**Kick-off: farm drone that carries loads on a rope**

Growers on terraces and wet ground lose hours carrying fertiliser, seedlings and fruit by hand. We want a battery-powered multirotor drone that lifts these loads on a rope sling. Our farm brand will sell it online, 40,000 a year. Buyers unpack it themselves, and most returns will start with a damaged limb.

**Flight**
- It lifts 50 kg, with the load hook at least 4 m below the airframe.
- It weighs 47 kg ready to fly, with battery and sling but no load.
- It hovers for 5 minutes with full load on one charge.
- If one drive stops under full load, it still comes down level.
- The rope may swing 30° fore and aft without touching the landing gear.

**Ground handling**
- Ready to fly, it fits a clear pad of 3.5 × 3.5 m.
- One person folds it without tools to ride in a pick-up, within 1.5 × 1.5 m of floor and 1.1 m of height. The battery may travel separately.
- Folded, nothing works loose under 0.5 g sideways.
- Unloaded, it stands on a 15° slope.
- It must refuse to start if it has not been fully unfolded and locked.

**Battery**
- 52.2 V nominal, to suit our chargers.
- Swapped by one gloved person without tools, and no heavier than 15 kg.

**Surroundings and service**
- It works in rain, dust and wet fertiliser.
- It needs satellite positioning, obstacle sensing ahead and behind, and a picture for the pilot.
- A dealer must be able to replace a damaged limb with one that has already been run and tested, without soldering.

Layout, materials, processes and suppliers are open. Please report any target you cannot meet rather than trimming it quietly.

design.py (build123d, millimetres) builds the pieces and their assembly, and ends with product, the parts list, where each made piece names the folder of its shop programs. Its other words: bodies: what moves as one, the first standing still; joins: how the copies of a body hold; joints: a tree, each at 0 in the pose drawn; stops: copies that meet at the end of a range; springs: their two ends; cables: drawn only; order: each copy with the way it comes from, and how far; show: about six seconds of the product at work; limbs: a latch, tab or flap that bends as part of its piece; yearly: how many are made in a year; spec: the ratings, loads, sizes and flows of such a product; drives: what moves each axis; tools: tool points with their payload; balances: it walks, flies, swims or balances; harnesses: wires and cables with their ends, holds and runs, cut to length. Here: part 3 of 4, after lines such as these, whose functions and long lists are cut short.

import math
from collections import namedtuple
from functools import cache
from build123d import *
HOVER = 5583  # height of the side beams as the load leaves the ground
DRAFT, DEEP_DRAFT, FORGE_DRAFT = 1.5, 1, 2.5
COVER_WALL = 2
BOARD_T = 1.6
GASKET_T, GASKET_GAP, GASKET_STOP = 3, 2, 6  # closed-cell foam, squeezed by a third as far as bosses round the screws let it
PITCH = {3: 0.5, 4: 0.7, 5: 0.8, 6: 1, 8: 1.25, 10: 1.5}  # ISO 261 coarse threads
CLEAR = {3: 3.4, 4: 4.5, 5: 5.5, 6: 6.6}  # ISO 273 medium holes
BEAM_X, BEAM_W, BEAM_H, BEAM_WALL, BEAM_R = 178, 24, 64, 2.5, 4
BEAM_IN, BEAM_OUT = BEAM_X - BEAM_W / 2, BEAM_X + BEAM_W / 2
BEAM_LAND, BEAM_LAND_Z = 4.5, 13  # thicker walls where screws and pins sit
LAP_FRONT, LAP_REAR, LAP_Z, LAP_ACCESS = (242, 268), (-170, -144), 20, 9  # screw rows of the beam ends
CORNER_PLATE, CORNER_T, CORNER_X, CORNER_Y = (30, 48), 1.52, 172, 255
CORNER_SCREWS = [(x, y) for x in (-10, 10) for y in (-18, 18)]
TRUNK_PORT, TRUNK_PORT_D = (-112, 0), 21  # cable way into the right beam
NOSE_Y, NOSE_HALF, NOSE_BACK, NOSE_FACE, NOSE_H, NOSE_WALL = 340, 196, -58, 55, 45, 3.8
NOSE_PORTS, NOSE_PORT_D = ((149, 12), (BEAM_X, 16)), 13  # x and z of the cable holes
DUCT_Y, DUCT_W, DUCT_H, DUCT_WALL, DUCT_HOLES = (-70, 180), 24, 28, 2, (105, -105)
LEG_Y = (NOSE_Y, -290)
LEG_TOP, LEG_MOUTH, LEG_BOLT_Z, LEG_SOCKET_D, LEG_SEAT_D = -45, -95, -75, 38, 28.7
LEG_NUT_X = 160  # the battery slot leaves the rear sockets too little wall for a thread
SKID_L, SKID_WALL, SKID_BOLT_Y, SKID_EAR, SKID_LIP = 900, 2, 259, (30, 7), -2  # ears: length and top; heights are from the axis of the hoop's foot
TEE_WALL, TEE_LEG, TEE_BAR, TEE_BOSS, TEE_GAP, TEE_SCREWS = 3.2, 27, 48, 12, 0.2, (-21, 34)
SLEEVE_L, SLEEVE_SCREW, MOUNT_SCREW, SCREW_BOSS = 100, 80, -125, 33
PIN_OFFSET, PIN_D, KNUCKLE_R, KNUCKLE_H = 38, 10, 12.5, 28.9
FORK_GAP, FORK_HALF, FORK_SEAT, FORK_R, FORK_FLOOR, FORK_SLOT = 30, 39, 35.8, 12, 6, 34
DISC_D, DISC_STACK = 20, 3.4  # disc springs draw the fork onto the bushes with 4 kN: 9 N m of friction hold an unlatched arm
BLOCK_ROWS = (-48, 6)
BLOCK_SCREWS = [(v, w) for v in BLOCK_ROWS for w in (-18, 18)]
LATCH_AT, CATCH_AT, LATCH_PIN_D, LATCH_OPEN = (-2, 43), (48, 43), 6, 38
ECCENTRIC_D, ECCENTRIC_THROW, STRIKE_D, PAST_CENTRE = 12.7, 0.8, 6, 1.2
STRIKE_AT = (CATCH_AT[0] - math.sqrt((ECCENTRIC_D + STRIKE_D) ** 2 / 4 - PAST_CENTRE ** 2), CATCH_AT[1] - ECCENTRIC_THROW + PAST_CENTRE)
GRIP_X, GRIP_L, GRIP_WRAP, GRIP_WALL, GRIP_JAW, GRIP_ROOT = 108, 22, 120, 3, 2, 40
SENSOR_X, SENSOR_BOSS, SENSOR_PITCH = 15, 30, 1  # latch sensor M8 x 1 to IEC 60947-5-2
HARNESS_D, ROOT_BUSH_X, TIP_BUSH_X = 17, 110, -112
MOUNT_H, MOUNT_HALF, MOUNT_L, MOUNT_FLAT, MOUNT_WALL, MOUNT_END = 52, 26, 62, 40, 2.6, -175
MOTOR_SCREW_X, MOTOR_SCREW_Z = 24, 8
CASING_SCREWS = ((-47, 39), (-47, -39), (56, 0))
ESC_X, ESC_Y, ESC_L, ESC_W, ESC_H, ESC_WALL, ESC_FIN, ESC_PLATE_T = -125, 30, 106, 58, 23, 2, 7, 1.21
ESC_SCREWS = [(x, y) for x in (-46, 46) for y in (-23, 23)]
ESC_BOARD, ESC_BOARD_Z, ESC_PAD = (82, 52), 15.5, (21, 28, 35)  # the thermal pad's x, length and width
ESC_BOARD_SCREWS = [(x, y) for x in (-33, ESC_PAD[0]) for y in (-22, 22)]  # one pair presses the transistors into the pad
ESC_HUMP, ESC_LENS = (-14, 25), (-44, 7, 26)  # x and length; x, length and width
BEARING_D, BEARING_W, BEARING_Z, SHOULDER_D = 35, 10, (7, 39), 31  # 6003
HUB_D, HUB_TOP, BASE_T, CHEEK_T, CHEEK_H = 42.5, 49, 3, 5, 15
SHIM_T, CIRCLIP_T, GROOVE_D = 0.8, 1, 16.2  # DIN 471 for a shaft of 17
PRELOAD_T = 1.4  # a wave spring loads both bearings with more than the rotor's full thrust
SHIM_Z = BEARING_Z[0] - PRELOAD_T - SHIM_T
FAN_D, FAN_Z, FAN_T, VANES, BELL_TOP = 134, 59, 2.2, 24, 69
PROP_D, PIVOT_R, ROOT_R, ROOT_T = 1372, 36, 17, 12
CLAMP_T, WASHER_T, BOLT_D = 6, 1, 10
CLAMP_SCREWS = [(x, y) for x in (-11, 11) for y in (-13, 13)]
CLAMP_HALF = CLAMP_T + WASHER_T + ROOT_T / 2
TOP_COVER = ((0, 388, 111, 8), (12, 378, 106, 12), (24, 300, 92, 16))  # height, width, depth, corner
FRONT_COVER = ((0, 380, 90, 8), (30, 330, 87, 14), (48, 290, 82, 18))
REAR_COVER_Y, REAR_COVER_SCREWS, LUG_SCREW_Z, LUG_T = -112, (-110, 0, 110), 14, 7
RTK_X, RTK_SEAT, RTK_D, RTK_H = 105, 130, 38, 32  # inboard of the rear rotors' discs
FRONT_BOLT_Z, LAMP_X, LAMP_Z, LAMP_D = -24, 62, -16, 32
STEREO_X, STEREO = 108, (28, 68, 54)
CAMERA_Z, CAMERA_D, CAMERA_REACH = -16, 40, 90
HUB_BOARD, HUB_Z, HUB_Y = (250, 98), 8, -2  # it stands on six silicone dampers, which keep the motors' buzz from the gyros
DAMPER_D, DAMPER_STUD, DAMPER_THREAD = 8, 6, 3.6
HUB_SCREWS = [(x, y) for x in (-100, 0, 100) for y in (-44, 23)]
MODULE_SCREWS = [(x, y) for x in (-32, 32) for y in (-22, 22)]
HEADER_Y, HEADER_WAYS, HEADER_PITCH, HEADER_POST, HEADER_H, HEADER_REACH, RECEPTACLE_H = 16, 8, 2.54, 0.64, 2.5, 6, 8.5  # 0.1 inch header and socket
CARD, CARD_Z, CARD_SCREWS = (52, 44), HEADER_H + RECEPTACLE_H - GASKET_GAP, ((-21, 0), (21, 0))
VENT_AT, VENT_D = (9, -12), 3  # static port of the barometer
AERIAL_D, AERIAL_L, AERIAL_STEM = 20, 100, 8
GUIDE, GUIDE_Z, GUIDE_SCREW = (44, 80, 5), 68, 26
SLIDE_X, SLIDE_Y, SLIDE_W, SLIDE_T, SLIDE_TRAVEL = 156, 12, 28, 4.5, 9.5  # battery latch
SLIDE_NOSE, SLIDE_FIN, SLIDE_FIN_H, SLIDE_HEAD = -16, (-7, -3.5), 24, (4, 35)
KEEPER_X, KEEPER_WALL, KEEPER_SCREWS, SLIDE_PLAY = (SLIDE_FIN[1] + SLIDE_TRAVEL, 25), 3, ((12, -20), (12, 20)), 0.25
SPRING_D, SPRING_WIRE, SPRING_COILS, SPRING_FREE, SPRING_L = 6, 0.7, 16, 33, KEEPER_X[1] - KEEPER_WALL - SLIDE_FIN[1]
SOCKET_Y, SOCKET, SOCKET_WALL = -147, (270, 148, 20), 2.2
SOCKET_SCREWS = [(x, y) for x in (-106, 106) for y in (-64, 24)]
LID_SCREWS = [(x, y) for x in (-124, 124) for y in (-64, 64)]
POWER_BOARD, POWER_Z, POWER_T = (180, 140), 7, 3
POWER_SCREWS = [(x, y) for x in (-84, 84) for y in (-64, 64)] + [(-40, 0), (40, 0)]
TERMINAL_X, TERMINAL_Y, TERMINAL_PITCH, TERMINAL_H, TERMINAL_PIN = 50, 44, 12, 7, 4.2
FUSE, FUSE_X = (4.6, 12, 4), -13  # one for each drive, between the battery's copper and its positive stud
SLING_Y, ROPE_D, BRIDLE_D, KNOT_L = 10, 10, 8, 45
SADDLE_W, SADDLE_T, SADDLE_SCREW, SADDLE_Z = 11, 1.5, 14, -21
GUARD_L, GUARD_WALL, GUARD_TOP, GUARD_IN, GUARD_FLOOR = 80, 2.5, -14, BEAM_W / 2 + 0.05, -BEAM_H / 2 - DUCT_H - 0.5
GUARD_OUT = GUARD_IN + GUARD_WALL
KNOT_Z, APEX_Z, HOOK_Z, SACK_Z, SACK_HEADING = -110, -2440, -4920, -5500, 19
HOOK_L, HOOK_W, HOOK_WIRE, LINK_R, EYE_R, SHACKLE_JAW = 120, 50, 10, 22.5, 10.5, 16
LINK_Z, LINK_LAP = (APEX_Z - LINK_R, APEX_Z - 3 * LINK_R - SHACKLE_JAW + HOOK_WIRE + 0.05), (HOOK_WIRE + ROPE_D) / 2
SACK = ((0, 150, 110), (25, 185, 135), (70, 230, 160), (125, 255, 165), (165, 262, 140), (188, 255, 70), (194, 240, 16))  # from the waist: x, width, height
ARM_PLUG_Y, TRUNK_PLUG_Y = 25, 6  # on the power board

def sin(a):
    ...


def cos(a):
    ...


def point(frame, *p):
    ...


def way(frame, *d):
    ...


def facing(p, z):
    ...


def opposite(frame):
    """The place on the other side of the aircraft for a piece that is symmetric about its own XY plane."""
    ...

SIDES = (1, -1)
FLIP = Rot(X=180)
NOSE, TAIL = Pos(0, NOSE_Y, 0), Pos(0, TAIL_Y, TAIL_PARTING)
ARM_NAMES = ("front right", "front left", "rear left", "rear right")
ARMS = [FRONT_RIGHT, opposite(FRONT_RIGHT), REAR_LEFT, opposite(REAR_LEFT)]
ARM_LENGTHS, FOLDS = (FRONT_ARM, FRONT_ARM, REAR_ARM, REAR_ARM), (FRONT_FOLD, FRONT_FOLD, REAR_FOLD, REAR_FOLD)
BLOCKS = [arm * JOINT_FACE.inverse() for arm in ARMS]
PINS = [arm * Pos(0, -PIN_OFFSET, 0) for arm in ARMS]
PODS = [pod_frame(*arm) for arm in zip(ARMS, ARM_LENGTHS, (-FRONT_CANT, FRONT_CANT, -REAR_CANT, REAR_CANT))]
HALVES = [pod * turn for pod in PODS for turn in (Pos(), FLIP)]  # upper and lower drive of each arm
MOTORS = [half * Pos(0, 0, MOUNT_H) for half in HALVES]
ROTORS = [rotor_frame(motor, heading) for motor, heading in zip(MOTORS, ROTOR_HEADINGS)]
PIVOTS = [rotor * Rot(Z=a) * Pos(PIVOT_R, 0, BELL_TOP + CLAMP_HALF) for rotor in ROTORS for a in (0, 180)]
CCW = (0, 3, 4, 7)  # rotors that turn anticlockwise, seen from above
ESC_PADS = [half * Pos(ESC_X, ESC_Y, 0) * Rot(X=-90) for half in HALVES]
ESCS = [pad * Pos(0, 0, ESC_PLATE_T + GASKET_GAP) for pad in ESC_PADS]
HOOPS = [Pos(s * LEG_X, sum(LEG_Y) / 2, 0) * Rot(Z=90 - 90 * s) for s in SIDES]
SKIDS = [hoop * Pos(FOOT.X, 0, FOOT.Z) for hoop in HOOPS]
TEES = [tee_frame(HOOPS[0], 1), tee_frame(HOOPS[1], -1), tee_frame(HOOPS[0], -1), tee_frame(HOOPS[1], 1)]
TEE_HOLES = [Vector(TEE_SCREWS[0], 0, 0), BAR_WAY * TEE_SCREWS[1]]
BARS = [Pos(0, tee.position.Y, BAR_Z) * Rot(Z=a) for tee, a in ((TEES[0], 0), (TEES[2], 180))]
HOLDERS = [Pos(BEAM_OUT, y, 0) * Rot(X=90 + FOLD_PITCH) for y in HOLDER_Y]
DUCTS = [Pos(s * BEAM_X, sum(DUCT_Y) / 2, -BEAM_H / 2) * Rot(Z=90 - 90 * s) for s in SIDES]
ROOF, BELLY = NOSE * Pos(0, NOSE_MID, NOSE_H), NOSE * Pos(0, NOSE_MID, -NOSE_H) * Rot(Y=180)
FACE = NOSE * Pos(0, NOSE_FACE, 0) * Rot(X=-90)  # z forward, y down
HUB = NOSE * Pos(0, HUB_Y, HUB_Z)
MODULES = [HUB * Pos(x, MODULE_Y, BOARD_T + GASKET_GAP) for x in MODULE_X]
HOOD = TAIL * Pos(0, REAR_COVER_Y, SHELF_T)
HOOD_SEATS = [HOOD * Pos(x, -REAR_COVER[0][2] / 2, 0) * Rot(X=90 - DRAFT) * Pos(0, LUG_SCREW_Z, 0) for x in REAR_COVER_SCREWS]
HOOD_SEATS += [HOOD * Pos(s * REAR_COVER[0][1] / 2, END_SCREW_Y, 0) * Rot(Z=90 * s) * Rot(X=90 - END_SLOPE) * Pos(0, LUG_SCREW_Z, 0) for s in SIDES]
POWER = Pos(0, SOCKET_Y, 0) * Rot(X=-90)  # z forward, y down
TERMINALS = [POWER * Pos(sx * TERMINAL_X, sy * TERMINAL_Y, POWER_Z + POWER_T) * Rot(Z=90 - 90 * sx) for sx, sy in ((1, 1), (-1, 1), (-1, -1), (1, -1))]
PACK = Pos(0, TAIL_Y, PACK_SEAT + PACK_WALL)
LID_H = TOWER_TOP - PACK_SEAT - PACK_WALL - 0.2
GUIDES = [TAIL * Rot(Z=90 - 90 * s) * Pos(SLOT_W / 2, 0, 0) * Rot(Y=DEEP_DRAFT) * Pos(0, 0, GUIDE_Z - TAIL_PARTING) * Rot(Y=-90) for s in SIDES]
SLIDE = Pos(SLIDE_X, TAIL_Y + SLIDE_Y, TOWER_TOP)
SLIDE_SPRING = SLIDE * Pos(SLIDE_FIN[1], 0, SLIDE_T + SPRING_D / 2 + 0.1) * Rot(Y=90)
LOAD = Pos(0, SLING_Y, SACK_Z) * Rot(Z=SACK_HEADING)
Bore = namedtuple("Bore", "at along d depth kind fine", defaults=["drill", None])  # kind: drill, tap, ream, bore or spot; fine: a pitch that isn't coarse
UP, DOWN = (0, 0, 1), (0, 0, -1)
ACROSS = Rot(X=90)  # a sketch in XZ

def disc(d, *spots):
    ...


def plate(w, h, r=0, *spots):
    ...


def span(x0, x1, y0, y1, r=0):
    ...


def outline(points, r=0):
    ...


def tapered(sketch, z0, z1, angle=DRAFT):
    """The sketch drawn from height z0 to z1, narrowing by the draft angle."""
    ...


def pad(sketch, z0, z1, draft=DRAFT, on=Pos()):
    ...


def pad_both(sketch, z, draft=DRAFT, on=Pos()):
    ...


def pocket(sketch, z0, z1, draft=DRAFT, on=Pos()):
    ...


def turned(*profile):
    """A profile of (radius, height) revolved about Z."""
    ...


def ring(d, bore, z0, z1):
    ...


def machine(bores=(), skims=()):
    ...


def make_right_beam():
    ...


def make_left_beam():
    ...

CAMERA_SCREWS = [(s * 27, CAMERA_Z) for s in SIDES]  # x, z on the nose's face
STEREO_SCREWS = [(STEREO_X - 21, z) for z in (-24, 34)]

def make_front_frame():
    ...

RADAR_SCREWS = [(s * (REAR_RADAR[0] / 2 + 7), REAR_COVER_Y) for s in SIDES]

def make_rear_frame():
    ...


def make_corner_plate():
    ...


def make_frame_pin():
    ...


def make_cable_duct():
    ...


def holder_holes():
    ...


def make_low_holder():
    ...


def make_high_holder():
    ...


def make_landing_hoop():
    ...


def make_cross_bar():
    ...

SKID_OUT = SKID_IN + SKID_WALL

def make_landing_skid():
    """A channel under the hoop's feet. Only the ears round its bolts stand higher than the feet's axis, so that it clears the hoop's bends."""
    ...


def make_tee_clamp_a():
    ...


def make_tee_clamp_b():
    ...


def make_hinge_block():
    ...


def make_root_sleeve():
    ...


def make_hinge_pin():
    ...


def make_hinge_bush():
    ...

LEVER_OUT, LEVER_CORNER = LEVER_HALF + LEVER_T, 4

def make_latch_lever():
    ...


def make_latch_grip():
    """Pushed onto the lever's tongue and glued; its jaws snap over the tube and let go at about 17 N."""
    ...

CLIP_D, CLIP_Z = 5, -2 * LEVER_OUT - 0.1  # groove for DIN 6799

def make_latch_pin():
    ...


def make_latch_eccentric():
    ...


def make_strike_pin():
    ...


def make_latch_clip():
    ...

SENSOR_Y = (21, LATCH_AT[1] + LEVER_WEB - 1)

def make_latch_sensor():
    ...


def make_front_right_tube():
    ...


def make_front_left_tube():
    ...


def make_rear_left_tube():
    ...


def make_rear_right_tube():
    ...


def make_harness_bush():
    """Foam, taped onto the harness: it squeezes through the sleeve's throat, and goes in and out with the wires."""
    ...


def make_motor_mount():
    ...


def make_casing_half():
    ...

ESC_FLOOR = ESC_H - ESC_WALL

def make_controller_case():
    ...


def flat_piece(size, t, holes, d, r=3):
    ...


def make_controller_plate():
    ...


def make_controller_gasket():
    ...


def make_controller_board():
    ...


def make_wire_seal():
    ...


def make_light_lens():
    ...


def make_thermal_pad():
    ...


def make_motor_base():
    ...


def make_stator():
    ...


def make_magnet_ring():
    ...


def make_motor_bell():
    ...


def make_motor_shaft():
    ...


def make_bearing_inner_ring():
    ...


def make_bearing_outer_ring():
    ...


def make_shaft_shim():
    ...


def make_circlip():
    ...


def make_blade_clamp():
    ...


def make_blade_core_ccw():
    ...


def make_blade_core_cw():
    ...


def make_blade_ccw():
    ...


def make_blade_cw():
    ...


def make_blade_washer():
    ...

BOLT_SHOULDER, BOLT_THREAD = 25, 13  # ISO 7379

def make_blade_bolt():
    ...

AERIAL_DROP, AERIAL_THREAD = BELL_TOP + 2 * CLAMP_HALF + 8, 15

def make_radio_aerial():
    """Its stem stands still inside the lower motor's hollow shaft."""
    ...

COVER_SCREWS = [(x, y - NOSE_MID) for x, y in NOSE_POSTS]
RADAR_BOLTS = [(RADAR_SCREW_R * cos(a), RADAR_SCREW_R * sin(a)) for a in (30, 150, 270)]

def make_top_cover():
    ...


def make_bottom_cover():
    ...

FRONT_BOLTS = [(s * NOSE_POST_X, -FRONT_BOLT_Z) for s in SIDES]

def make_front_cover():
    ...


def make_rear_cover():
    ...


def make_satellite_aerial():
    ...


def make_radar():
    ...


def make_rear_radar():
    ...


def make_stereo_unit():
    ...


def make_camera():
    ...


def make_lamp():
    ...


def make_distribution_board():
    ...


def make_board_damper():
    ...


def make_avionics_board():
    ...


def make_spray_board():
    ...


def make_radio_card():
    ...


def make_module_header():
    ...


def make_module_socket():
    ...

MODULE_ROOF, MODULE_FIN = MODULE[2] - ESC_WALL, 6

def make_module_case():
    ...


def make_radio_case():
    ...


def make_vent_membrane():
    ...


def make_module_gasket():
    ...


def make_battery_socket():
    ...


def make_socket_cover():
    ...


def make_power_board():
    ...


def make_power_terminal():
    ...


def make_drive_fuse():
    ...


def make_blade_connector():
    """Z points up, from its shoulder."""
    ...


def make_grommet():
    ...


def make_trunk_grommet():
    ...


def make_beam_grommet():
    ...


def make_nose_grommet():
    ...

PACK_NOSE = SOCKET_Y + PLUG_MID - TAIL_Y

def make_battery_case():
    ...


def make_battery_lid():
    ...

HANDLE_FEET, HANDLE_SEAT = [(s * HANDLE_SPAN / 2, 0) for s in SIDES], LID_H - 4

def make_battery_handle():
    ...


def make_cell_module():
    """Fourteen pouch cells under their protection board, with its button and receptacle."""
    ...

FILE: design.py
def make_battery_guide():
    w, h, t = GUIDE
    with BuildPart() as p:
        pad(plate(h, w, 6), 0, 1.5, 0)
        pad(plate(h, w, 6), 1.5, t, 50)
        for s in SIDES:
            add(Pos(s * GUIDE_SCREW, 0, 0) * turned((0, 0), (2.25, 0), (2.25, t - 2.45), (4.7, t), (0, t)), mode=Mode.SUBTRACT)
    return p.part


def make_battery_latch():
    """A sprung slide: the pack pushes its ramps aside, and it snaps back over the lid. A thumb on the fin frees the pack."""
    back, front = SLIDE_FIN[1], SLIDE_FIN[0]
    ramp = Plane((SLIDE_NOSE, 0, 1.5), z_dir=(-sin(55), 0, cos(55)))
    with BuildPart() as p:
        pad(span(SLIDE_NOSE, KEEPER_X[1] + 1, -SLIDE_W / 2, SLIDE_W / 2), 0, SLIDE_T, DEEP_DRAFT)
        pad(plate(*SLIDE_HEAD, 0, (KEEPER_X[1] + SLIDE_HEAD[0] / 2, 0)), 0, SLIDE_T, DEEP_DRAFT)
        pad(span(front, back, -SLIDE_W / 2, SLIDE_W / 2), 0, SLIDE_FIN_H, DEEP_DRAFT)
        pad(plate(front + 1 - SLIDE_NOSE, 3, 0, *[((front + 1 + SLIDE_NOSE) / 2, y) for y in (-10, 0, 10)]), SLIDE_T - 1, SLIDE_FIN_H - 8, DEEP_DRAFT)
        pad(plate(5, 2.4, 0, *[(back + 1, s * (SPRING_D / 2 + 1.5)) for s in SIDES]), SLIDE_T - 1, SLIDE_T + SPRING_D - 1, DEEP_DRAFT)  # the spring's seat
        add(tapered(span(SLIDE_NOSE - 1, front + 0.2, -SLIDE_W, SLIDE_W), 0, SLIDE_FIN_H, 0).split(ramp), mode=Mode.SUBTRACT)
    return p.part


KEEPER_TOP, TUNNEL = SLIDE_T + SLIDE_PLAY + KEEPER_WALL, (SPRING_D / 2 + 0.5, SLIDE_T + SPRING_D + 0.5)  # the spring's tunnel: half width, height


def keeper_room():
    (x0, x1), (y, z), w = KEEPER_X, TUNNEL, SLIDE_W / 2 + SLIDE_PLAY
    return [tapered(span(x0 - 2, x1 + 2, -w, w), 0, SLIDE_T + SLIDE_PLAY, DEEP_DRAFT), tapered(span(x0 - 2, x1 - KEEPER_WALL, -y, y), 0, z, DEEP_DRAFT),
            tapered(span(x0 - 2, x0 + 4, -y - 2.7, y + 2.7), 0, z, DEEP_DRAFT)]


def make_latch_keeper():
    (x0, x1), (y, z), half = KEEPER_X, TUNNEL, KEEPER_SCREWS[1][1] + 7
    with BuildPart() as p:
        pad(span(x0, x1, -half, half, 3), 0, SLIDE_T, DEEP_DRAFT)
        pad(span(x0, x1, -SLIDE_W / 2 - KEEPER_WALL - 0.5, SLIDE_W / 2 + KEEPER_WALL + 0.5), 0, KEEPER_TOP, DEEP_DRAFT)
        pad(disc(11, *KEEPER_SCREWS), 0, KEEPER_TOP, DEEP_DRAFT)
        pad(span(x0, x1, -y - 2.5, y + 2.5) + span(x0, x0 + 6.5, -y - 5.2, y + 5.2), 0, z + 2.5, DEEP_DRAFT)
        add(keeper_room(), mode=Mode.SUBTRACT)
        pocket(disc(CLEAR[5] + 0.2, *KEEPER_SCREWS), 0, KEEPER_TOP, DEEP_DRAFT)
    return p.part


def make_latch_spring():
    return ring(SPRING_D, SPRING_D - 2 * SPRING_WIRE, 0, SPRING_L)


# ================================================================ sling
def rope_loop(points, d, radius):
    """A closed loop in the XZ plane."""
    with BuildPart() as f:
        path = (ACROSS * outline(points, radius)).wire()
        sweep(Plane(path @ 0, z_dir=path % 0) * disc(d), path)
    return f.part


GUARD_HOLES = [Bore((GUARD_OUT, s * SADDLE_SCREW, SADDLE_Z), (-1, 0, 0), CLEAR[4], 2 * GUARD_OUT + 1) for s in SIDES]
GUARD_R = 4


def make_rope_guard():
    """A channel round the duct: the swinging rope bears on metal only."""
    with BuildSketch() as channel:
        add(span(-GUARD_OUT, GUARD_OUT, GUARD_FLOOR - GUARD_WALL, 0, GUARD_R))
        add([span(-GUARD_IN, GUARD_IN, GUARD_FLOOR, 0), span(-BEAM_W, BEAM_W, GUARD_TOP, 0)], mode=Mode.SUBTRACT)
    with BuildPart() as p:
        pad_both(channel.sketch, GUARD_L / 2, 0, ACROSS)
        machine(GUARD_HOLES)
    return p.part


def make_bridle_eye():
    on_beam, on_guard = (BEAM_W + BRIDLE_D) / 2, GUARD_OUT + BRIDLE_D / 2
    half = [(on_guard, GUARD_FLOOR - 1), (on_guard, GUARD_TOP + 1), (on_beam, BEAM_H / 4), (on_beam, (BEAM_H + BRIDLE_D) / 2)]
    with BuildPart() as p:
        add(rope_loop([(0, KNOT_Z - 12), *half, *[(-x, z) for x, z in half[::-1]]], BRIDLE_D, 6))
        with Locations((0, 0, KNOT_Z)):
            Sphere(1.6 * BRIDLE_D)
    return p.part


def make_rope_saddle():
    """Keeps the eye from sliding along the beam as the load swings."""
    gap = BRIDLE_D + 0.4
    with BuildPart() as p:
        pad_both(span(-gap / 2 - SADDLE_T, gap / 2 + SADDLE_T, -gap, gap + SADDLE_T, BRIDLE_D / 2 + SADDLE_T), SADDLE_W / 2, 0, Location(Plane.YZ))
        add(flat_piece((SADDLE_W, 2 * SADDLE_SCREW + SADDLE_W), SADDLE_T, [(0, s * SADDLE_SCREW) for s in SIDES], CLEAR[4], 5))
        pocket(plate(gap, 2 * gap, BRIDLE_D / 2), -SADDLE_W, SADDLE_W, 0, Location(Plane.YZ))
        split(bisect_by=Plane.XY)
    return p.part


def make_shackle():
    jaw, pin = HOOK_WIRE / 2 + 0.3, -LINK_R - SHACKLE_JAW
    with BuildPart() as p:
        Torus(LINK_R, HOOK_WIRE / 2, rotation=(0, 90, 0))
        pocket(plate(20, 2 * jaw + 4), 0, -2 * LINK_R, 0)
        for s in SIDES:
            pad(span(-11, 11, pin - 11, 12 - LINK_R, 10) - disc(BOLT_D, (0, pin)), s * jaw, s * CLAMP_HALF, 0, ACROSS)
    return p.part


def make_shackle_bolt():
    return make_blade_bolt()


def make_rope_ring():
    with BuildPart() as p:
        Torus(LINK_R, HOOK_WIRE / 2, rotation=(90, 0, 0))
    return p.part


def knot():
    """An eye about the origin, drawn tight by a barrel knot under it."""
    with BuildPart() as f:
        Torus(EYE_R, ROPE_D / 2, rotation=(0, 90, 0))
        add(Pos(0, 0, -EYE_R) * turned((0, 0), (8, 0), (13, -8), (13, 8 - KNOT_L), (ROPE_D / 2 + 1, -KNOT_L), (0, -KNOT_L)))
    return f.part


def make_lifting_rope():
    top, foot = LINK_Z[1] - LINK_R + LINK_LAP - EYE_R - HOOK_Z, EYE_R - LINK_LAP
    with BuildPart() as p:
        add([Pos(0, 0, top) * knot(), ring(ROPE_D, 0, foot + KNOT_L, top - KNOT_L), Pos(0, 0, foot) * Rot(Z=SACK_HEADING) * FLIP * knot()])
    return p.part


def make_snap_hook():
    with BuildPart() as p:
        add(rope_loop([(s * HOOK_W / 2, z) for s, z in ((1, 0), (-1, 0), (-1, -HOOK_L), (1, -HOOK_L))], HOOK_WIRE, HOOK_W / 2 - 2))
        add(Pos(HOOK_W / 2, 0, 0) * ring(HOOK_WIRE + 6, 0, -75, -45))
    return p.part


def sack_section(x, w, h):
    """A full oval."""
    points = [Vector(x, w / 2 * math.copysign(abs(cos(a)) ** 0.8, cos(a)), h / 2 * math.copysign(abs(sin(a)) ** 0.8, sin(a))) for a in range(0, 360, 45)]
    return Wire([Edge.make_spline(points, periodic=True, parameters=list(range(9)))])


def make_sack():
    with BuildPart() as p:
        loft([Face(sack_section(x + ROPE_D, w, h)) for x, w, h in SACK])
        extrude(Face(sack_section(*SACK[0])), ROPE_D, dir=(1, 0, 0))
        mirror(about=Plane.YZ)
    return p.part


def make_strop():
    """Choked round the sack's waist, with an eye on the hook."""
    _, w, h = SACK[0]
    eye = HOOK_Z - HOOK_L + (HOOK_WIRE + ROPE_D) / 2 - EYE_R - SACK_Z
    with BuildPart() as p:
        waist = sack_section(0, w + ROPE_D + 0.2, h + ROPE_D + 0.2)
        sweep(Plane(waist @ 0, z_dir=waist % 0) * disc(ROPE_D), waist)
        add(ring(ROPE_D - 0.6, 0, (h + ROPE_D) / 2, eye - KNOT_L))
        add(Pos(0, 0, eye) * knot())
    return p.part


# ================================================================ standard fasteners
HEADS = {"ISO4762": {3: (5.5, 3, 2.5), 4: (7, 4, 3), 5: (8.5, 5, 4), 6: (10, 6, 5)}, "ISO7380": {3: (5.7, 1.65, 2), 4: (7.6, 2.2, 2.5), 5: (9.5, 2.75, 3), 6: (10.5, 3.3, 4)},
         "TAPPING": {2.9: (5.5, 2.4, 2), 3.5: (6.6, 2.9, 2.5), 4.8: (9.1, 3.9, 3)}, "ISO10642": {4: (8.96, 2.48, 2.5)}}  # head, height, key
NUTS = {"ISO4032 M4": (7, 3.2, 3.2), "ISO10511 M4": (7, 3.2, 5), "ISO7040 M6": (10, 5.2, 7), "ISO7040 M8": (13, 6.8, 9.2),
        "ISO4035 M8x1": (13, 4, 4), "ISO4035 M10": (16, 5, 5)}  # across flats, hexagon, overall


def hexagon(flats):
    with BuildSketch() as s:
        RegularPolygon(flats / 2, 6, major_radius=False)
    return s.sketch


def make_screw(standard):
    kind, size = standard.split()
    d, length = (float(v) for v in size.lstrip("M").split("x"))
    head, h, key = HEADS[kind][d]
    r, top = head / 2, 0 if kind == "ISO10642" else h
    crown = {"ISO4762": [(r - h / 10, h), (r, 0.9 * h), (r, 0), (d / 2, 0)], "ISO10642": [(r, 0), (d / 2, -h)]}.get(kind, [(0.55 * r, h), (0.9 * r, 0.45 * h), (r, 0.15 * h), (r, 0), (d / 2, 0)])
    tip = [(d / 2, 0.8 * d - length), (d / 10, -length)] if kind == "TAPPING" else [(d / 2, 0.12 * d - length), (0.38 * d, -length)]
    with BuildPart() as p:
        add(turned((0, top), *crown, *tip, (0, -length)))
        pocket(hexagon(key), top, top - 0.55 * h, 0)
    return p.part


def make_nut(standard):
    d, (flats, h, overall) = int(standard.split("M")[1].split("x")[0]), NUTS[standard]
    with BuildPart() as p:
        pad(hexagon(flats), 0, h, 0)
        pad(disc(0.92 * flats), 0, overall, 0)
        pocket(disc(d), 0, overall, 0)
    return p.part


def make_washer(d, bore, t):
    return ring(d, bore, 0, t)


# ================================================================ where every copy lies
ALOFT = Pos(0, 0, HOVER)
# Every metric screw without a locknut, and each sensor and aerial stem, has a locking patch to DIN 267-28; the names are those of plain screws
# All are zinc flake coated against fertiliser; the tube screws, which touch carbon, are stainless A4 and go in with wet epoxy
SCREWS = {"Beam screw": "ISO4762 M5x12", "Hinge screw": "ISO7380 M6x16", "Leg bolt": "ISO4762 M4x40", "Tee bolt": "ISO4762 M4x35", "Skid bolt": "ISO4762 M4x40", "Holder screw": "ISO7380 M4x10",
          "Duct screw": "ISO7380 M4x6", "Tube screw": "ISO7380 M5x10", "Motor screw": "ISO7380 M6x16", "Clamp screw": "ISO4762 M5x35", "Casing screw": "ISO4762 M4x10",
          "Controller screw": "ISO4762 M3x30", "Board screw": "ISO7380 M3x6", "Card screw": "ISO7380 M3x5", "Module screw": "ISO7380 M3x8", "Cover screw": "ISO4762 M4x10", "Sensor screw": "ISO7380 M4x10",
          "Hood screw": "ISO7380 M4x10", "Socket screw": "ISO7380 M4x8", "Power board screw": "TAPPING 2.9x9.5", "Lid screw": "TAPPING 3.5x13", "Handle screw": "TAPPING 4.8x16",
          "Guide screw": "ISO10642 M4x10", "Saddle screw": "ISO7380 M4x10", "Catch bolt": "ISO4762 M6x45", "Latch screw": "ISO7380 M5x16", "Damper screw": "ISO7380 M3x5",
          "Corner screw": "ISO7380 M4x6"}


def seats(frame, spots, z=0, turn=Pos()):
    return [frame * Pos(x, y, z) * turn for x, y in spots]


def each(frames, *places):
    return [frame * place for frame in frames for place in places]


LEVERS = each(ARMS, Pos(*LATCH_AT, 0))
BOTH = (Pos(), FLIP)
TEE_SIDES = [way(tee, 0, 1, 0).Y * tee.position.Y > 0 for tee in TEES]
TEE_SEATS = [tee * Pos(h) * Rot(X=-90 if out else 90) for tee, out in zip(TEES, TEE_SIDES) for h in TEE_HOLES]
GROMMET_X = SOCKET[0] / 2 - SOCKET_WALL / 2
SOCKET_LID = POWER * Pos(0, 0, 2 * SOCKET[2]) * Rot(Y=180)
CORNERS = [Pos(s * CORNER_X, CORNER_Y, BEAM_H / 2) for s in SIDES]
GUARDS = [Pos(s * BEAM_X, SLING_Y, 0) for s in SIDES]
SADDLES = each(GUARDS, *[Pos(s * GUARD_OUT, 0, SADDLE_Z) * Rot(Y=90 * s) for s in SIDES])
PIN_FEET = [pin * BOTH[1 - k % 2] * Pos(0, 0, FORK_SEAT) for k, pin in enumerate(PINS)]
CATCHES = [arm * Pos(*CATCH_AT, 0) * BOTH[k % 2] for k, arm in enumerate(ARMS)]
HEADERS = each(MODULES, Pos(0, HEADER_Y, -GASKET_GAP))
SHACKLE_PIN = Pos(0, SLING_Y, LINK_Z[0] - LINK_R - SHACKLE_JAW) * ACROSS
HOOK = Pos(0, SLING_Y, HOOK_Z) * Rot(Z=SACK_HEADING)
PLACES = {
    "Rear frame": [TAIL], "Front frame": [NOSE], "Right beam": [Pos(BEAM_X, 0, 0)], "Left beam": [Pos(-BEAM_X, 0, 0)],
    "Beam screw": [facing((s * (BEAM_IN + BEAM_LAND), y, t * LAP_Z), (s, 0, 0)) for y in LAP_REAR + LAP_FRONT for s in SIDES for t in SIDES],
    "Corner plate": CORNERS, "Corner screw": each(CORNERS, *seats(Pos(), CORNER_SCREWS, CORNER_T)),

    "Hinge block": BLOCKS, "Hinge screw": each(BLOCKS, *[facing((FORK_FLOOR, v, w), (1, 0, 0)) for v, w in BLOCK_SCREWS]),
    "Frame pin": ([facing((s * (BEAM_IN + BEAM_LAND), sum(rows) / 2, t * LAP_Z), (s, 0, 0)) for rows in (LAP_REAR, LAP_FRONT) for s in SIDES for t in SIDES]
                  + each(BLOCKS, *[facing((FORK_FLOOR, v, 0), (1, 0, 0)) for v in BLOCK_ROWS])),
    "Rope guard": GUARDS, "Rope saddle": SADDLES, "Saddle screw": each(SADDLES, *[Pos(0, s * SADDLE_SCREW, SADDLE_T) for s in SIDES]),
    "Cable duct": DUCTS, "Duct screw": each(DUCTS, *[Pos(0, y, -DUCT_WALL) * FLIP for y in DUCT_HOLES]),
    "Low holder": [HOLDERS[0], opposite(HOLDERS[0])], "High holder": [HOLDERS[1], opposite(HOLDERS[1])],
    "Holder screw": each(HOLDERS + [opposite(h) for h in HOLDERS], *[facing(b.at, (1, 0, 0)) for b in holder_holes()]),
    "Landing hoop": HOOPS, "Leg bolt": [facing((s * NOSE_HALF, y, LEG_BOLT_Z), (s, 0, 0)) for s in SIDES for y in LEG_Y],
    "Leg nut": [facing((s * LEG_NUT_X, LEG_Y[1], LEG_BOLT_Z), (-s, 0, 0)) for s in SIDES],
    "Cross bar": BARS, "Tee clamp A": TEES, "Tee clamp B": TEES,
    "Tee bolt": each(TEE_SEATS, Pos(0, 0, TEE_BOSS + 1)), "Tee nut": each(TEE_SEATS, FLIP * Pos(0, 0, TEE_BOSS + 1)),
    "Landing skid": SKIDS, "Skid bolt": each(SKIDS, *[facing((SKID_OUT, s * SKID_BOLT_Y, 0), (1, 0, 0)) for s in SIDES]),
    "Skid nut": each(SKIDS, *[facing((-SKID_OUT, s * SKID_BOLT_Y, 0), (-1, 0, 0)) for s in SIDES]),
    "Root sleeve": ARMS, **{f"{name.capitalize()} tube": [arm] for name, arm in zip(ARM_NAMES, ARMS)}, "Motor mount": PODS,
    "Tube screw": [f * turn * Pos(x, 0, SCREW_BOSS) for arm, pod in zip(ARMS, PODS) for f, x in ((arm, SLEEVE_SCREW), (pod, MOUNT_SCREW)) for turn in BOTH],
    "Harness bush": [f * Pos(x, 0, 0) * Rot(Y=90) for arm, pod in zip(ARMS, PODS) for f, x in ((arm, ROOT_BUSH_X), (pod, TIP_BUSH_X))],
    "Hinge bush": each(PINS, *[turn * Pos(0, 0, KNUCKLE_H) for turn in BOTH]),
    "Hinge pin": [pin * BOTH[k % 2] * Pos(0, 0, FORK_SEAT) for k, pin in enumerate(PINS)],
    "Hinge spring": PIN_FEET, "Hinge washer": each(PIN_FEET, Pos(0, 0, DISC_STACK)), "Hinge nut": each(PIN_FEET, Pos(0, 0, DISC_STACK + 1.6)),
    "Latch lever": LEVERS, "Latch grip": each(ARMS, Pos(GRIP_X, 0, 0)), "Latch sensor": each(ARMS, facing((SENSOR_X, SENSOR_Y[0], 0), (0, 1, 0))),
    "Sensor nut": each(ARMS, Pos(SENSOR_X, SENSOR_BOSS, 0) * Rot(X=-90)), "Strike pin": each(ARMS, Pos(*STRIKE_AT, 0)),
    "Latch eccentric": each(ARMS, Pos(CATCH_AT[0], CATCH_AT[1] - ECCENTRIC_THROW, 0)),
    "Catch bolt": each(CATCHES, Pos(0, 0, LEVER_OUT)), "Catch nut": each(CATCHES, FLIP * Pos(0, 0, LEVER_OUT)),
    "Latch pin": [lever * BOTH[k % 2] * Pos(0, 0, LEVER_OUT) for k, lever in enumerate(LEVERS)],
    "Latch clip": [lever * Rot(Z=-90) * BOTH[k % 2] * Pos(0, 0, LEVER_OUT + CLIP_Z - 0.72) for k, lever in enumerate(LEVERS)],
    "Casing half": HALVES, "Casing screw": each(HALVES, *[facing((x, MOUNT_HALF + COVER_WALL, z), (0, 1, 0)) for x, z in CASING_SCREWS]),
    "Controller plate": ESC_PADS, "Controller gasket": each(ESC_PADS, Pos(0, 0, ESC_PLATE_T)), "Controller case": ESCS,
    "Controller board": each(ESCS, Pos(0, 0, ESC_BOARD_Z)), "Wire seal": each(ESCS, Pos(ESC_L / 2, 0, 0)),
    "Light lens": each(ESCS, Pos(ESC_LENS[0], 0, ESC_H)), "Thermal pad": each(ESCS, Pos(ESC_PAD[0], 0, ESC_FLOOR)),
    "Controller screw": each(ESCS, *seats(Pos(), ESC_SCREWS, ESC_FLOOR)),
    "Board screw": each(ESCS, *seats(Pos(), ESC_BOARD_SCREWS, ESC_BOARD_Z, FLIP)), "Card screw": each(MODULES, *seats(Pos(), CARD_SCREWS, CARD_Z, FLIP)),
    "Motor base": MOTORS, "Stator": MOTORS, "Magnet ring": ROTORS, "Motor bell": ROTORS, "Motor shaft": ROTORS,
    "Bearing inner ring": each(ROTORS, *[Pos(0, 0, z) for z in BEARING_Z]), "Bearing outer ring": each(MOTORS, *[Pos(0, 0, z) for z in BEARING_Z]),
    "Preload spring": each(ROTORS, Pos(0, 0, SHIM_Z + SHIM_T)), "Shaft shim": each(ROTORS, Pos(0, 0, SHIM_Z)), "Circlip": each(ROTORS, Pos(0, 0, SHIM_Z - CIRCLIP_T)),
    "Motor screw": each(MOTORS, *[facing((s * MOTOR_SCREW_X, t * (MOUNT_HALF + CHEEK_T - 0.02), -MOTOR_SCREW_Z), (0, t, 0)) for s in SIDES for t in SIDES]),
    "Blade clamp": each(ROTORS, Pos(0, 0, BELL_TOP), Pos(0, 0, BELL_TOP + 2 * CLAMP_HALF) * FLIP),
    "Clamp screw": each(ROTORS, *seats(Pos(), CLAMP_SCREWS, BELL_TOP + 2 * CLAMP_HALF)),
    **dict.fromkeys(("Blade CCW", "Blade core CCW"), [pivot * BOTH[k // 2 % 2] for k, pivot in enumerate(PIVOTS) if k // 2 in CCW]),
    **dict.fromkeys(("Blade CW", "Blade core CW"), [pivot * BOTH[k // 2 % 2] for k, pivot in enumerate(PIVOTS) if k // 2 not in CCW]),
    "Blade washer": each(PIVOTS, Pos(0, 0, -ROOT_T / 2 - WASHER_T), Pos(0, 0, ROOT_T / 2)),
    "Blade bolt": each(PIVOTS, Pos(0, 0, CLAMP_HALF)), "Blade nut": each(PIVOTS, FLIP * Pos(0, 0, CLAMP_HALF)),
    "Radio aerial": [MOTORS[1], MOTORS[3]],
    "Distribution board": [HUB], "Board damper": seats(HUB, HUB_SCREWS), "Damper screw": seats(HUB, HUB_SCREWS, BOARD_T),
    "Radio case": MODULES[:1], "Module case": MODULES[1:], "Vent membrane": each(MODULES[1:], Pos(*VENT_AT, MODULE_ROOF)),
    "Module gasket": each(MODULES, Pos(0, 0, -GASKET_GAP)), "Module header": HEADERS, "Module socket": HEADERS,
    "Radio card": [MODULES[0] * Pos(0, 0, CARD_Z)], "Avionics board": [MODULES[1] * Pos(0, 0, CARD_Z)], "Spray board": [MODULES[2] * Pos(0, 0, CARD_Z)],
    "Module screw": each(MODULES, *seats(Pos(), MODULE_SCREWS, -GASKET_GAP - BOARD_T, FLIP)),
    "Top cover": [ROOF], "Bottom cover": [BELLY], "Front cover": [FACE], "Rear cover": [HOOD],
    "Cover screw": seats(ROOF, COVER_SCREWS, COVER_WALL) + seats(BELLY, COVER_SCREWS, COVER_WALL) + seats(FACE, FRONT_BOLTS, COVER_WALL),
    "Hood screw": HOOD_SEATS,
    "Satellite aerial": seats(HOOD, [(s * RTK_X, 0) for s in SIDES], RTK_SEAT), "Aerial nut": seats(HOOD, [(s * RTK_X, 0) for s in SIDES], RTK_SEAT - COVER_WALL, FLIP),
    "Radar": [ROOF * Pos(0, 0, TOP_COVER[-1][0])], "Rear radar": [TAIL * Pos(0, REAR_COVER_Y, 0)],
    "Stereo unit": [FACE * Pos(STEREO_X, 0, 0)], "Camera": [FACE * Pos(0, -CAMERA_Z, 0)], "Lamp": seats(FACE, [(s * LAMP_X, -LAMP_Z) for s in SIDES], FRONT_COVER[-1][0]),
    "Sensor screw": seats(ROOF, RADAR_BOLTS, TOP_COVER[-1][0] - COVER_WALL, FLIP) + seats(TAIL, RADAR_SCREWS, -3, FLIP) + seats(FACE, [(x, -z) for x, z in CAMERA_SCREWS + STEREO_SCREWS], 3),
    "Battery socket": [POWER], "Socket cover": [SOCKET_LID], "Power board": [POWER * Pos(0, 0, POWER_Z)], "Power terminal": TERMINALS,
    "Drive fuse": each(TERMINALS, *[Pos(FUSE_X, (k - 1.5) * TERMINAL_PITCH, 0) for k in (0, 2)]),
    "Blade connector": [PACK * Pos(0, PACK_NOSE, 0)],
    "Grommet": [facing((math.copysign(GROMMET_X, t.position.X), SOCKET_Y + SOCKET[2], t.position.Z), way(t, 1, 0, 0)) for t in TERMINALS],
    "Trunk grommet": [facing(point(POWER, GROMMET_X, TRUNK_PLUG_Y, SOCKET[2]), (1, 0, 0))],
    "Beam grommet": [facing((BEAM_IN + BEAM_WALL / 2, *TRUNK_PORT), (-1, 0, 0))],
    "Nose grommet": [NOSE * facing((s * x, NOSE_BACK + 2, z), (0, 1, 0)) for s in SIDES for x, z in NOSE_PORTS],
    "Socket screw": seats(POWER, SOCKET_SCREWS, SOCKET_WALL), "Power board screw": seats(POWER, POWER_SCREWS, POWER_Z + POWER_T), "Lid screw": seats(POWER, LID_SCREWS, SOCKET[2] + COVER_WALL),
    "Battery case": [PACK], "Battery lid": [PACK], "Cell module": [PACK], "Battery handle": [PACK * Pos(0, 0, LID_H)],
    "Handle screw": seats(PACK, HANDLE_FEET, HANDLE_SEAT, FLIP),
    "Battery guide": GUIDES, "Guide screw": each(GUIDES, *[Pos(s * GUIDE_SCREW, 0, GUIDE[2] - 0.2) for s in SIDES]),
    "Battery latch": [SLIDE], "Latch keeper": [SLIDE], "Latch spring": [SLIDE_SPRING], "Latch screw": seats(SLIDE, KEEPER_SCREWS, KEEPER_TOP),
    "Bridle eye": GUARDS, "Shackle": [Pos(0, SLING_Y, LINK_Z[0])], "Rope ring": [Pos(0, SLING_Y, LINK_Z[1])],
    "Shackle bolt": [SHACKLE_PIN * Pos(0, 0, CLAMP_HALF)], "Shackle nut": [SHACKLE_PIN * FLIP * Pos(0, 0, CLAMP_HALF)],
    "Lifting rope": [Pos(0, SLING_Y, HOOK_Z)], "Snap hook": [HOOK], "Strop": [LOAD], "Sack": [LOAD],
}


def copies(name, piece=None):
    piece = piece or make_screw(SCREWS[name])
    return [ALOFT * place * piece for place in PLACES[name]]


if __name__ == "__main__":
    assembly = Compound(children=[
        *copies("Rear frame", make_rear_frame()),  # Rear frame
        *copies("Front frame", make_front_frame()),  # Front frame
        *copies("Right beam", make_right_beam()),  # Right beam
        *copies("Left beam", make_left_beam()),  # Left beam
        *copies("Beam screw"),  # Beam screw
        *copies("Corner plate", make_corner_plate()),  # Corner plate
        *copies("Corner screw"),  # Corner screw
        *copies("Hinge block", make_hinge_block()),  # Hinge block
        *copies("Hinge screw"),  # Hinge screw
        *copies("Frame pin", make_frame_pin()),  # Frame pin
        *copies("Rope guard", make_rope_guard()),  # Rope guard
        *copies("Rope saddle", make_rope_saddle()),  # Rope saddle
        *copies("Saddle screw"),  # Saddle screw
        *copies("Cable duct", make_cable_duct()),  # Cable duct
        *copies("Duct screw"),  # Duct screw
        *copies("Low holder", make_low_holder()),  # Low holder
        *copies("High holder", make_high_holder()),  # High holder
        *copies("Holder screw"),  # Holder screw
        *copies("Landing hoop", make_landing_hoop()),  # Landing hoop
        *copies("Leg bolt"),  # Leg bolt
        *copies("Leg nut", make_nut("ISO4032 M4")),  # Leg nut
        *copies("Cross bar", make_cross_bar()),  # Cross bar
        *copies("Tee clamp A", make_tee_clamp_a()),  # Tee clamp A
        *copies("Tee clamp B", make_tee_clamp_b()),  # Tee clamp B
        *copies("Tee bolt"),  # Tee bolt
        *copies("Tee nut", make_nut("ISO10511 M4")),  # Tee nut
        *copies("Landing skid", make_landing_skid()),  # Landing skid
        *copies("Skid bolt"),  # Skid bolt
        *copies("Skid nut", make_nut("ISO10511 M4")),  # Skid nut
        *copies("Root sleeve", make_root_sleeve()),  # Root sleeve
        *copies("Front right tube", make_front_right_tube()),  # Front right tube
        *copies("Front left tube", make_front_left_tube()),  # Front left tube
        *copies("Rear left tube", make_rear_left_tube()),  # Rear left tube
        *copies("Rear right tube", make_rear_right_tube()),  # Rear right tube
        *copies("Motor mount", make_motor_mount()),  # Motor mount
        *copies("Tube screw"),  # Tube screw
        *copies("Harness bush", make_harness_bush()),  # Harness bush
        *copies("Hinge bush", make_hinge_bush()),  # Hinge bush
        *copies("Hinge pin", make_hinge_pin()),  # Hinge pin
        *copies("Hinge spring", make_washer(DISC_D, 10.2, DISC_STACK)),  # Hinge spring
        *copies("Hinge washer", make_washer(16, 8.4, 1.6)),  # Hinge washer
        *copies("Hinge nut", make_nut("ISO7040 M8")),  # Hinge nut
        *copies("Latch lever", make_latch_lever()),  # Latch lever
        *copies("Latch grip", make_latch_grip()),  # Latch grip
        *copies("Latch sensor", make_latch_sensor()),  # Latch sensor
        *copies("Sensor nut", make_nut("ISO4035 M8x1")),  # Sensor nut
        *copies("Strike pin", make_strike_pin()),  # Strike pin
        *copies("Latch eccentric", make_latch_eccentric()),  # Latch eccentric
        *copies("Catch bolt"),  # Catch bolt
        *copies("Catch nut", make_nut("ISO7040 M6")),  # Catch nut
        *copies("Latch pin", make_latch_pin()),  # Latch pin
        *copies("Latch clip", make_latch_clip()),  # Latch clip
        *copies("Casing half", make_casing_half()),  # Casing half
        *copies("Casing screw"),  # Casing screw
        *copies("Controller plate", make_controller_plate()),  # Controller plate
        *copies("Controller gasket", make_controller_gasket()),  # Controller gasket
        *copies("Controller case", make_controller_case()),  # Controller case
        *copies("Controller board", make_controller_board()),  # Controller board
        *copies("Wire seal", make_wire_seal()),  # Wire seal
        *copies("Light lens", make_light_lens()),  # Light lens
        *copies("Thermal pad", make_thermal_pad()),  # Thermal pad
        *copies("Controller screw"),  # Controller screw
        *copies("Board screw"),  # Board screw
        *copies("Motor base", make_motor_base()),  # Motor base
        *copies("Stator", make_stator()),  # Stator
        *copies("Magnet ring", make_magnet_ring()),  # Magnet ring
        *copies("Motor bell", make_motor_bell()),  # Motor bell
        *copies("Motor shaft", make_motor_shaft()),  # Motor shaft
        *copies("Bearing inner ring", make_bearing_inner_ring()),  # Bearing inner ring
        *copies("Bearing outer ring", make_bearing_outer_ring()),  # Bearing outer ring
        *copies("Preload spring", make_washer(22.5, 17.3, PRELOAD_T)),  # Preload spring
        *copies("Shaft shim", make_shaft_shim()),  # Shaft shim
        *copies("Circlip", make_circlip()),  # Circlip
        *copies("Motor screw"),  # Motor screw
        *copies("Blade clamp", make_blade_clamp()),  # Blade clamp
        *copies("Clamp screw"),  # Clamp screw
        *copies("Blade CCW", make_blade_ccw()),  # Blade CCW
        *copies("Blade CW", make_blade_cw()),  # Blade CW
        *copies("Blade core CCW", make_blade_core_ccw()),  # Blade core CCW
        *copies("Blade core CW", make_blade_core_cw()),  # Blade core CW
        *copies("Blade washer", make_blade_washer()),  # Blade washer
        *copies("Blade bolt", make_blade_bolt()),  # Blade bolt
        *copies("Blade nut", make_nut("ISO7040 M8")),  # Blade nut
        *copies("Radio aerial", make_radio_aerial()),  # Radio aerial
        *copies("Distribution board", make_distribution_board()),  # Distribution board
        *copies("Board damper", make_board_damper()),  # Board damper
        *copies("Damper screw"),  # Damper screw
        *copies("Radio case", make_radio_case()),  # Radio case
        *copies("Module case", make_module_case()),  # Module case
        *copies("Card screw"),  # Card screw
        *copies("Vent membrane", make_vent_membrane()),  # Vent membrane
        *copies("Module gasket", make_module_gasket()),  # Module gasket
        *copies("Module header", make_module_header()),  # Module header
        *copies("Module socket", make_module_socket()),  # Module socket
        *copies("Radio card", make_radio_card()),  # Radio card
        *copies("Avionics board", make_avionics_board()),  # Avionics board
        *copies("Spray board", make_spray_board()),  # Spray board
        *copies("Module screw"),  # Module screw
        *copies("Top cover", make_top_cover()),  # Top cover
        *copies("Bottom cover", make_bottom_cover()),  # Bottom cover
        *copies("Front cover", make_front_cover()),  # Front cover
        *copies("Rear cover", make_rear_cover()),  # Rear cover
        *copies("Cover screw"),  # Cover screw
        *copies("Hood screw"),  # Hood screw
        *copies("Satellite aerial", make_satellite_aerial()),  # Satellite aerial
        *copies("Aerial nut", make_nut("ISO4035 M10")),  # Aerial nut
        *copies("Radar", make_radar()),  # Radar
        *copies("Rear radar", make_rear_radar()),  # Rear radar
        *copies("Stereo unit", make_stereo_unit()),  # Stereo unit
        *copies("Camera", make_camera()),  # Camera
        *copies("Lamp", make_lamp()),  # Lamp
        *copies("Sensor screw"),  # Sensor screw
        *copies("Battery socket", make_battery_socket()),  # Battery socket
        *copies("Socket cover", make_socket_cover()),  # Socket cover
        *copies("Power board", make_power_board()),  # Power board
        *copies("Power terminal", make_power_terminal()),  # Power terminal
        *copies("Drive fuse", make_drive_fuse()),  # Drive fuse
        *copies("Blade connector", make_blade_connector()),  # Blade connector
        *copies("Grommet", make_grommet()),  # Grommet
        *copies("Trunk grommet", make_trunk_grommet()),  # Trunk grommet
        *copies("Beam grommet", make_beam_grommet()),  # Beam grommet
        *copies("Nose grommet", make_nose_grommet()),  # Nose grommet
        *copies("Socket screw"),  # Socket screw
        *copies("Power board screw"),  # Power board screw
        *copies("Lid screw"),  # Lid screw
        *copies("Battery case", make_battery_case()),  # Battery case
        *copies("Battery lid", make_battery_lid()),  # Battery lid
        *copies("Cell module", make_cell_module()),  # Cell module
        *copies("Battery handle", make_battery_handle()),  # Battery handle
        *copies("Handle screw"),  # Handle screw
        *copies("Battery guide", make_battery_guide()),  # Battery guide
        *copies("Guide screw"),  # Guide screw
        *copies("Battery latch", make_battery_latch()),  # Battery latch
        *copies("Latch keeper", make_latch_keeper()),  # Latch keeper
        *copies("Latch spring", make_latch_spring()),  # Latch spring
        *copies("Latch screw"),  # Latch screw
        *copies("Bridle eye", make_bridle_eye()),  # Bridle eye
        *copies("Shackle", make_shackle()),  # Shackle
        *copies("Rope ring", make_rope_ring()),  # Rope ring
        *copies("Shackle bolt", make_shackle_bolt()),  # Shackle bolt
        *copies("Shackle nut", make_nut("ISO7040 M8")),  # Shackle nut
        *copies("Lifting rope", make_lifting_rope()),  # Lifting rope
        *copies("Snap hook", make_snap_hook()),  # Snap hook
        *copies("Strop", make_strop()),  # Strop
        *copies("Sack", make_sack()),  # Sack
    ])


# ================================================================ the product
def of(name, k=0, n=1):
    """The k-th of n equal shares of a piece's copies."""
    count = len(PLACES[name]) // n
    return [f"{name}-{k * count + i + 1}" for i in range(count)]


def all_of(names, k=0, n=1):
    return [copy for name in names for copy in of(name, k, n)]


def place_of(copy):
    name, _, number = copy.rpartition("-")
    return PLACES[name][int(number) - 1]


def at(frame, *p):
    return [round(v, 3) for v in point(ALOFT * frame, *(p or (0, 0, 0)))]


def along(frame, *d):
    return [round(v, 6) + 0 for v in way(frame, *(d or UP)).normalized()]


def put(names, travel=40, side=UP, frame=None):
    """Steps that bring copies in from their own side; those that come the same way share a step."""
    steps = {}
    for name in names:
        steps.setdefault(tuple(along(place_of(name) if frame is None else frame, *side)), []).append(name)
    return [{"put": group, "from": list(d), "travel": travel} for d, group in steps.items()]


def group(name, first, steps):
    return [{"group": name, "steps": [{"put": first}, *steps]}]


def made(name, material, finish, **more):
    return {name: {"folder": name.lower().replace(" ", "_"), "material": material, "finish": finish, **more}}


def unit(name, what, grams, material, finish, **more):
    return {name: {"bought": what, "grams": grams, "material": material, "finish": finish, **more}}


def thread(male, d, start, end, fine=None):
    return {"male": male, "d": d, "pitch": fine or PITCH[d], "from": list(start), "to": list(end)}


CAST, WROUGHT, NYLON = "aluminium A380", "aluminium 6061-T6", "PA6-GF30"
BLACK, DARK, GREY = "#1d1f22 paint", "#26282c plastic", "#646a70 plastic"
TUBES = [f"{name.capitalize()} tube" for name in ARM_NAMES]
MOTOR = "frameless brushless outrunner motor 100 x 33, 36 slots, 42 poles, 48 rpm/V, 52 V 4000 W, with leads"
PIECES = {}

for entry in (
    *[made(n, CAST, BLACK) for n in ("Rear frame", "Front frame", "Root sleeve", "Motor mount", "Motor base", "Motor bell", "Module case", "Radio case")],
    made("Controller case", CAST, "#43464b paint"),
    *[made(n, WROUGHT, BLACK) for n in ("Right beam", "Left beam", "Hinge block", "Landing hoop", "Landing skid", "Cross bar", "Blade clamp", "Rope guard")],
    *[made(n, NYLON, DARK) for n in ("Blade CCW", "Blade CW", "Blade core CCW", "Blade core CW")],  # paired by mass moment
    *[made(n, NYLON, DARK) for n in ("Tee clamp A", "Tee clamp B", "Low holder", "High holder", "Battery latch", "Latch keeper", "Latch grip")],
    *[made(n, NYLON + " V0", DARK) for n in ("Battery socket", "Socket cover")],
    *[made(n, "ASA", GREY) for n in ("Top cover", "Front cover", "Rear cover")], made("Bottom cover", "ASA", "#3c3f44 plastic"),
    *[made(n, "PC-ABS V0", "#3c3f44 plastic") for n in ("Battery case", "Battery lid")], made("Battery handle", NYLON, DARK),
    *[made(n, "foam", "black rubber") for n in ("Controller gasket", "Module gasket")],
    made("Wire seal", "silicone", "black rubber"),  # its two holes are potted with silicone round the wires
    *[made(n, "FR4", "green") for n in ("Controller board", "Power board", "Distribution board", "Avionics board", "Spray board")],
    made("Casing half", "PC-ABS", DARK), made("Cable duct", "PVC", DARK), made("Battery guide", "acetal (POM)", DARK), made("Light lens", "PC", "clear"),
    made("Latch lever", "stainless steel 430", BLACK), *[made(n, "stainless steel 420", "stainless steel") for n in ("Latch pin", "Latch eccentric")],
    made("Latch spring", "stainless steel 304", "stainless steel"),
    made("Hinge pin", "bolt steel 23MnB4", "zinc steel"), made("Motor shaft", "alloy steel 42CrMo4", "blackened steel"),
    *[made(n, "aluminium 5052-H32", BLACK) for n in ("Controller plate", "Corner plate")],
    *[unit(n, f"roll-wrapped carbon tube 50 x 46 x {length - 115}, ends wrapped in insulating glass cloth, ground and drilled", round(0.47 * (length - 115)), "carbon fibre", "#22252b plastic") for n, length in zip(TUBES, ARM_LENGTHS)],
    unit("Stator", MOTOR, 800, "electrical steel", "copper"), unit("Magnet ring", MOTOR, 440, "steel", BLACK),
    {"Bearing inner ring": {"bought": "BEARING 6003"}, "Bearing outer ring": {"bought": "BEARING 6003"}},
    unit("Shaft shim", "shim ring 17 x 22, picked from 0.6 to 1.0 thick to set the spring's height", 1, "steel", "steel"),
    unit("Preload spring", "nested wave spring washer 17.3 x 22.5, free height 1.9, 320 N at 1.4", 1.3, "spring steel", "steel"),
    unit("Hinge spring", "three nested disc spring washers DIN 2093 A 20, free height 3.75, 4 kN at 3.4", 6, "spring steel", "zinc steel"),
    unit("Circlip", "circlip DIN 471 17 x 1", 1, "spring steel", "blackened steel", flexible=True),
    unit("Blade washer", "PTFE thrust washer 10.2 x 32 x 1", 1.3, "PTFE", "white plastic"),
    *[unit(n, "shoulder screw ISO 7379 10 x 25, M8", 30, "steel", "zinc steel", threads=[thread(True, 8, (0, 0, -BOLT_SHOULDER), (0, 0, -BOLT_SHOULDER - BOLT_THREAD))])
      for n in ("Blade bolt", "Shackle bolt")],
    unit("Hinge bush", "flanged bronze plain bearing 10 x 12 x 17", 5, "phosphor bronze", "bronze"),
    unit("Strike pin", "hardened stainless dowel pin ISO 8734 6 m6 x 24", 5, "stainless steel", "stainless steel"),
    unit("Frame pin", "spring pin ISO 8752 8 x 12", 3, "spring steel", "zinc steel"), unit("Rope saddle", "eye strap for 8 mm rope, holes 28 apart", 6, "stainless steel", "stainless steel"),
    unit("Latch sensor", "inductive proximity sensor M8 x 1, 5 V 0.05 W, with leads", 10, "stainless steel", "stainless steel", threads=[thread(True, 8, (0, 0, 0), (0, 0, SENSOR_Y[1] - SENSOR_Y[0]), SENSOR_PITCH)]),
    unit("Thermal pad", "silicone thermal pad 28 x 35 x 2", 6, "silicone", "grey rubber"),
    unit("Harness bush", "slit foam cable bush 46 x 17 x 15", 3, "foam", "black rubber"),
    *[unit(n, f"rubber grommet {size}", grams, "rubber", "black rubber") for n, size, grams in (("Grommet", "21 x 17", 1.5), ("Trunk grommet", "9 x 6", 0.5), ("Beam grommet", "21 x 18", 1.3), ("Nose grommet", "13 x 11", 0.7))],
    unit("Radio aerial", "2.4 and 5.8 GHz rod antenna on an M8 stem, with U.FL socket", 55, "ASA", DARK, threads=[thread(True, AERIAL_STEM, (0, 0, 0), (0, 0, -AERIAL_THREAD))]),
    unit("Satellite aerial", "RTK helix antenna with M10 stud and lead", 30, "ASA", "#9aa0a5 plastic", threads=[thread(True, 10, (0, 0, 0), (0, 0, -10))]),
    unit("Radar", "omnidirectional radar 12 V 12 W", 330, "ASA", GREY, threads=[thread(False, 4, (x, y, 0), (x, y, 10)) for x, y in RADAR_BOLTS]),
    unit("Rear radar", "rear and downward radar 12 V 4 W", 160, "ASA", DARK), unit("Stereo unit", "stereo vision camera 12 V 3 W", 90, "aluminium", DARK),
    unit("Camera", "pilot's camera with tilt head 12 V 3 W", 80, "PC", DARK), unit("Lamp", "flanged LED lamp 12 V 5 W", 25, "PC", "#d8dde0 plastic"),
    unit("Radio card", "radio and RTK receiver module 5 V 4 W with four sealed SMA jacks", 30, "FR4", "steel"),
    unit("Module header", "pin header 2 x 8, 2.54 pitch, gold-plated", 1, "PA6", DARK), unit("Module socket", "header socket 2 x 8, 2.54 pitch, gold-plated twin-leaf contacts", 1.3, "PA6", DARK),
    unit("Vent membrane", "self-adhesive waterproof vent membrane 8 on a polyester carrier", 0.02, "PET", "white plastic"),
    unit("Board damper", "silicone vibration mount 8 x 8, M3 male and female", 1.5, "silicone", "black rubber",
         threads=[thread(True, 3, (0, 0, -HUB_Z), (0, 0, -HUB_Z - DAMPER_STUD)), thread(False, 3, (0, 0, 0), (0, 0, -DAMPER_THREAD))]),
    unit("Drive fuse", "surface-mounted fuse 125 A 75 V, 12 x 4.6 x 4", 1, "FR4", "white plastic"),
    unit("Power terminal", "PCB barrier terminal block, 4 studs M4 with their locknuts, 80 A", 32, "PA6", DARK), unit("Blade connector", "PCB battery blade connector 80 V 500 A with two data blades", 125, "PA6", DARK),
    unit("Cell module", "14S lithium pouch cell module 52.2 V 30 Ah with protection board, thermistors, fuse, power switch and floating receptacle", 10950, "aluminium", "aluminium"),
    *[unit(n, f"braided polyester cord {d} mm, tied", grams, "polyester cord", "#d9d6cc fabric") for n, d, grams in (("Bridle eye", BRIDLE_D, 25), ("Lifting rope", ROPE_D, 220), ("Strop", ROPE_D, 90))],
    unit("Shackle", "bolt-type bow shackle 10, 15 kN", 105, "stainless steel", "stainless steel"), unit("Rope ring", "welded ring 10 x 35, 15 kN", 88, "stainless steel", "stainless steel"),
    unit("Snap hook", "screw-gate snap hook, 22 kN", 80, "aluminium", "steel"),
    unit("Sack", "woven sack of sand, 20 kg", 20000, "fabric", "#a39678 fabric", prop=True),
    {n: {"bought": standard, "finish": "stainless steel" if n == "Tube screw" else "zinc steel"} for n, standard in SCREWS.items()},
    {n: {"bought": "ISO7040 M8"} for n in ("Blade nut", "Hinge nut", "Shackle nut")},
    {"Tee nut": {"bought": "ISO10511 M4"}, "Skid nut": {"bought": "ISO10511 M4"}, "Leg nut": {"bought": "ISO4032 M4"}, "Aerial nut": {"bought": "ISO4035 M10"},
     "Catch nut": {"bought": "ISO7040 M6"}, "Sensor nut": {"bought": "ISO4035 M8x1"}, "Hinge washer": {"bought": "ISO7089 M8"}, "Latch clip": {"bought": "DIN6799 5"}},
):
    PIECES.update(entry)

ROTOR_NAMES = [f"{arm} {deck} rotor" for arm in ARM_NAMES for deck in ("upper", "lower")]
BLADE_NAMES = [f"{rotor[:-6]} blade {k}" for rotor in ROTOR_NAMES for k in (1, 2)]
BLADES = [f"Blade {'CCW' if m in CCW else 'CW'}-{m // 2 * 2 + k}" for m in range(8) for k in (1, 2)]
BLADE_CORES = [name.replace("Blade", "Blade core") for name in BLADES]
BLADE_FOLD, STOW_SWING = 95, (-26, -26, 26, 26, 0, -9, 0, 9)
MOTOR_RATED, MOTOR_PEAK, MOTOR_RPM = 12, 20, 2500
JAW_FLEX, GRIP_FLEX = 11, 6.5
CARDS, CARD_CASES = all_of(("Radio card", "Avionics board", "Spray board")), all_of(("Radio case", "Module case"))
BODIES, JOINTS, JOINS, STOPS, LIMBS = {"frame": ["Rear frame-1"]}, [], [], [], []


def stowed(k):
    """Arm k's blades, folded back along the tube."""
    pose = {}
    for m in (2 * k, 2 * k + 1):
        d = way(PODS[k].inverse() * ROTORS[m], 1, 0, 0)
        pose |= {ROTOR_NAMES[m]: round(90 + STOW_SWING[m] - math.degrees(math.atan2(d.Y, d.X))), BLADE_NAMES[2 * m]: 90, BLADE_NAMES[2 * m + 1]: -90}
    return pose
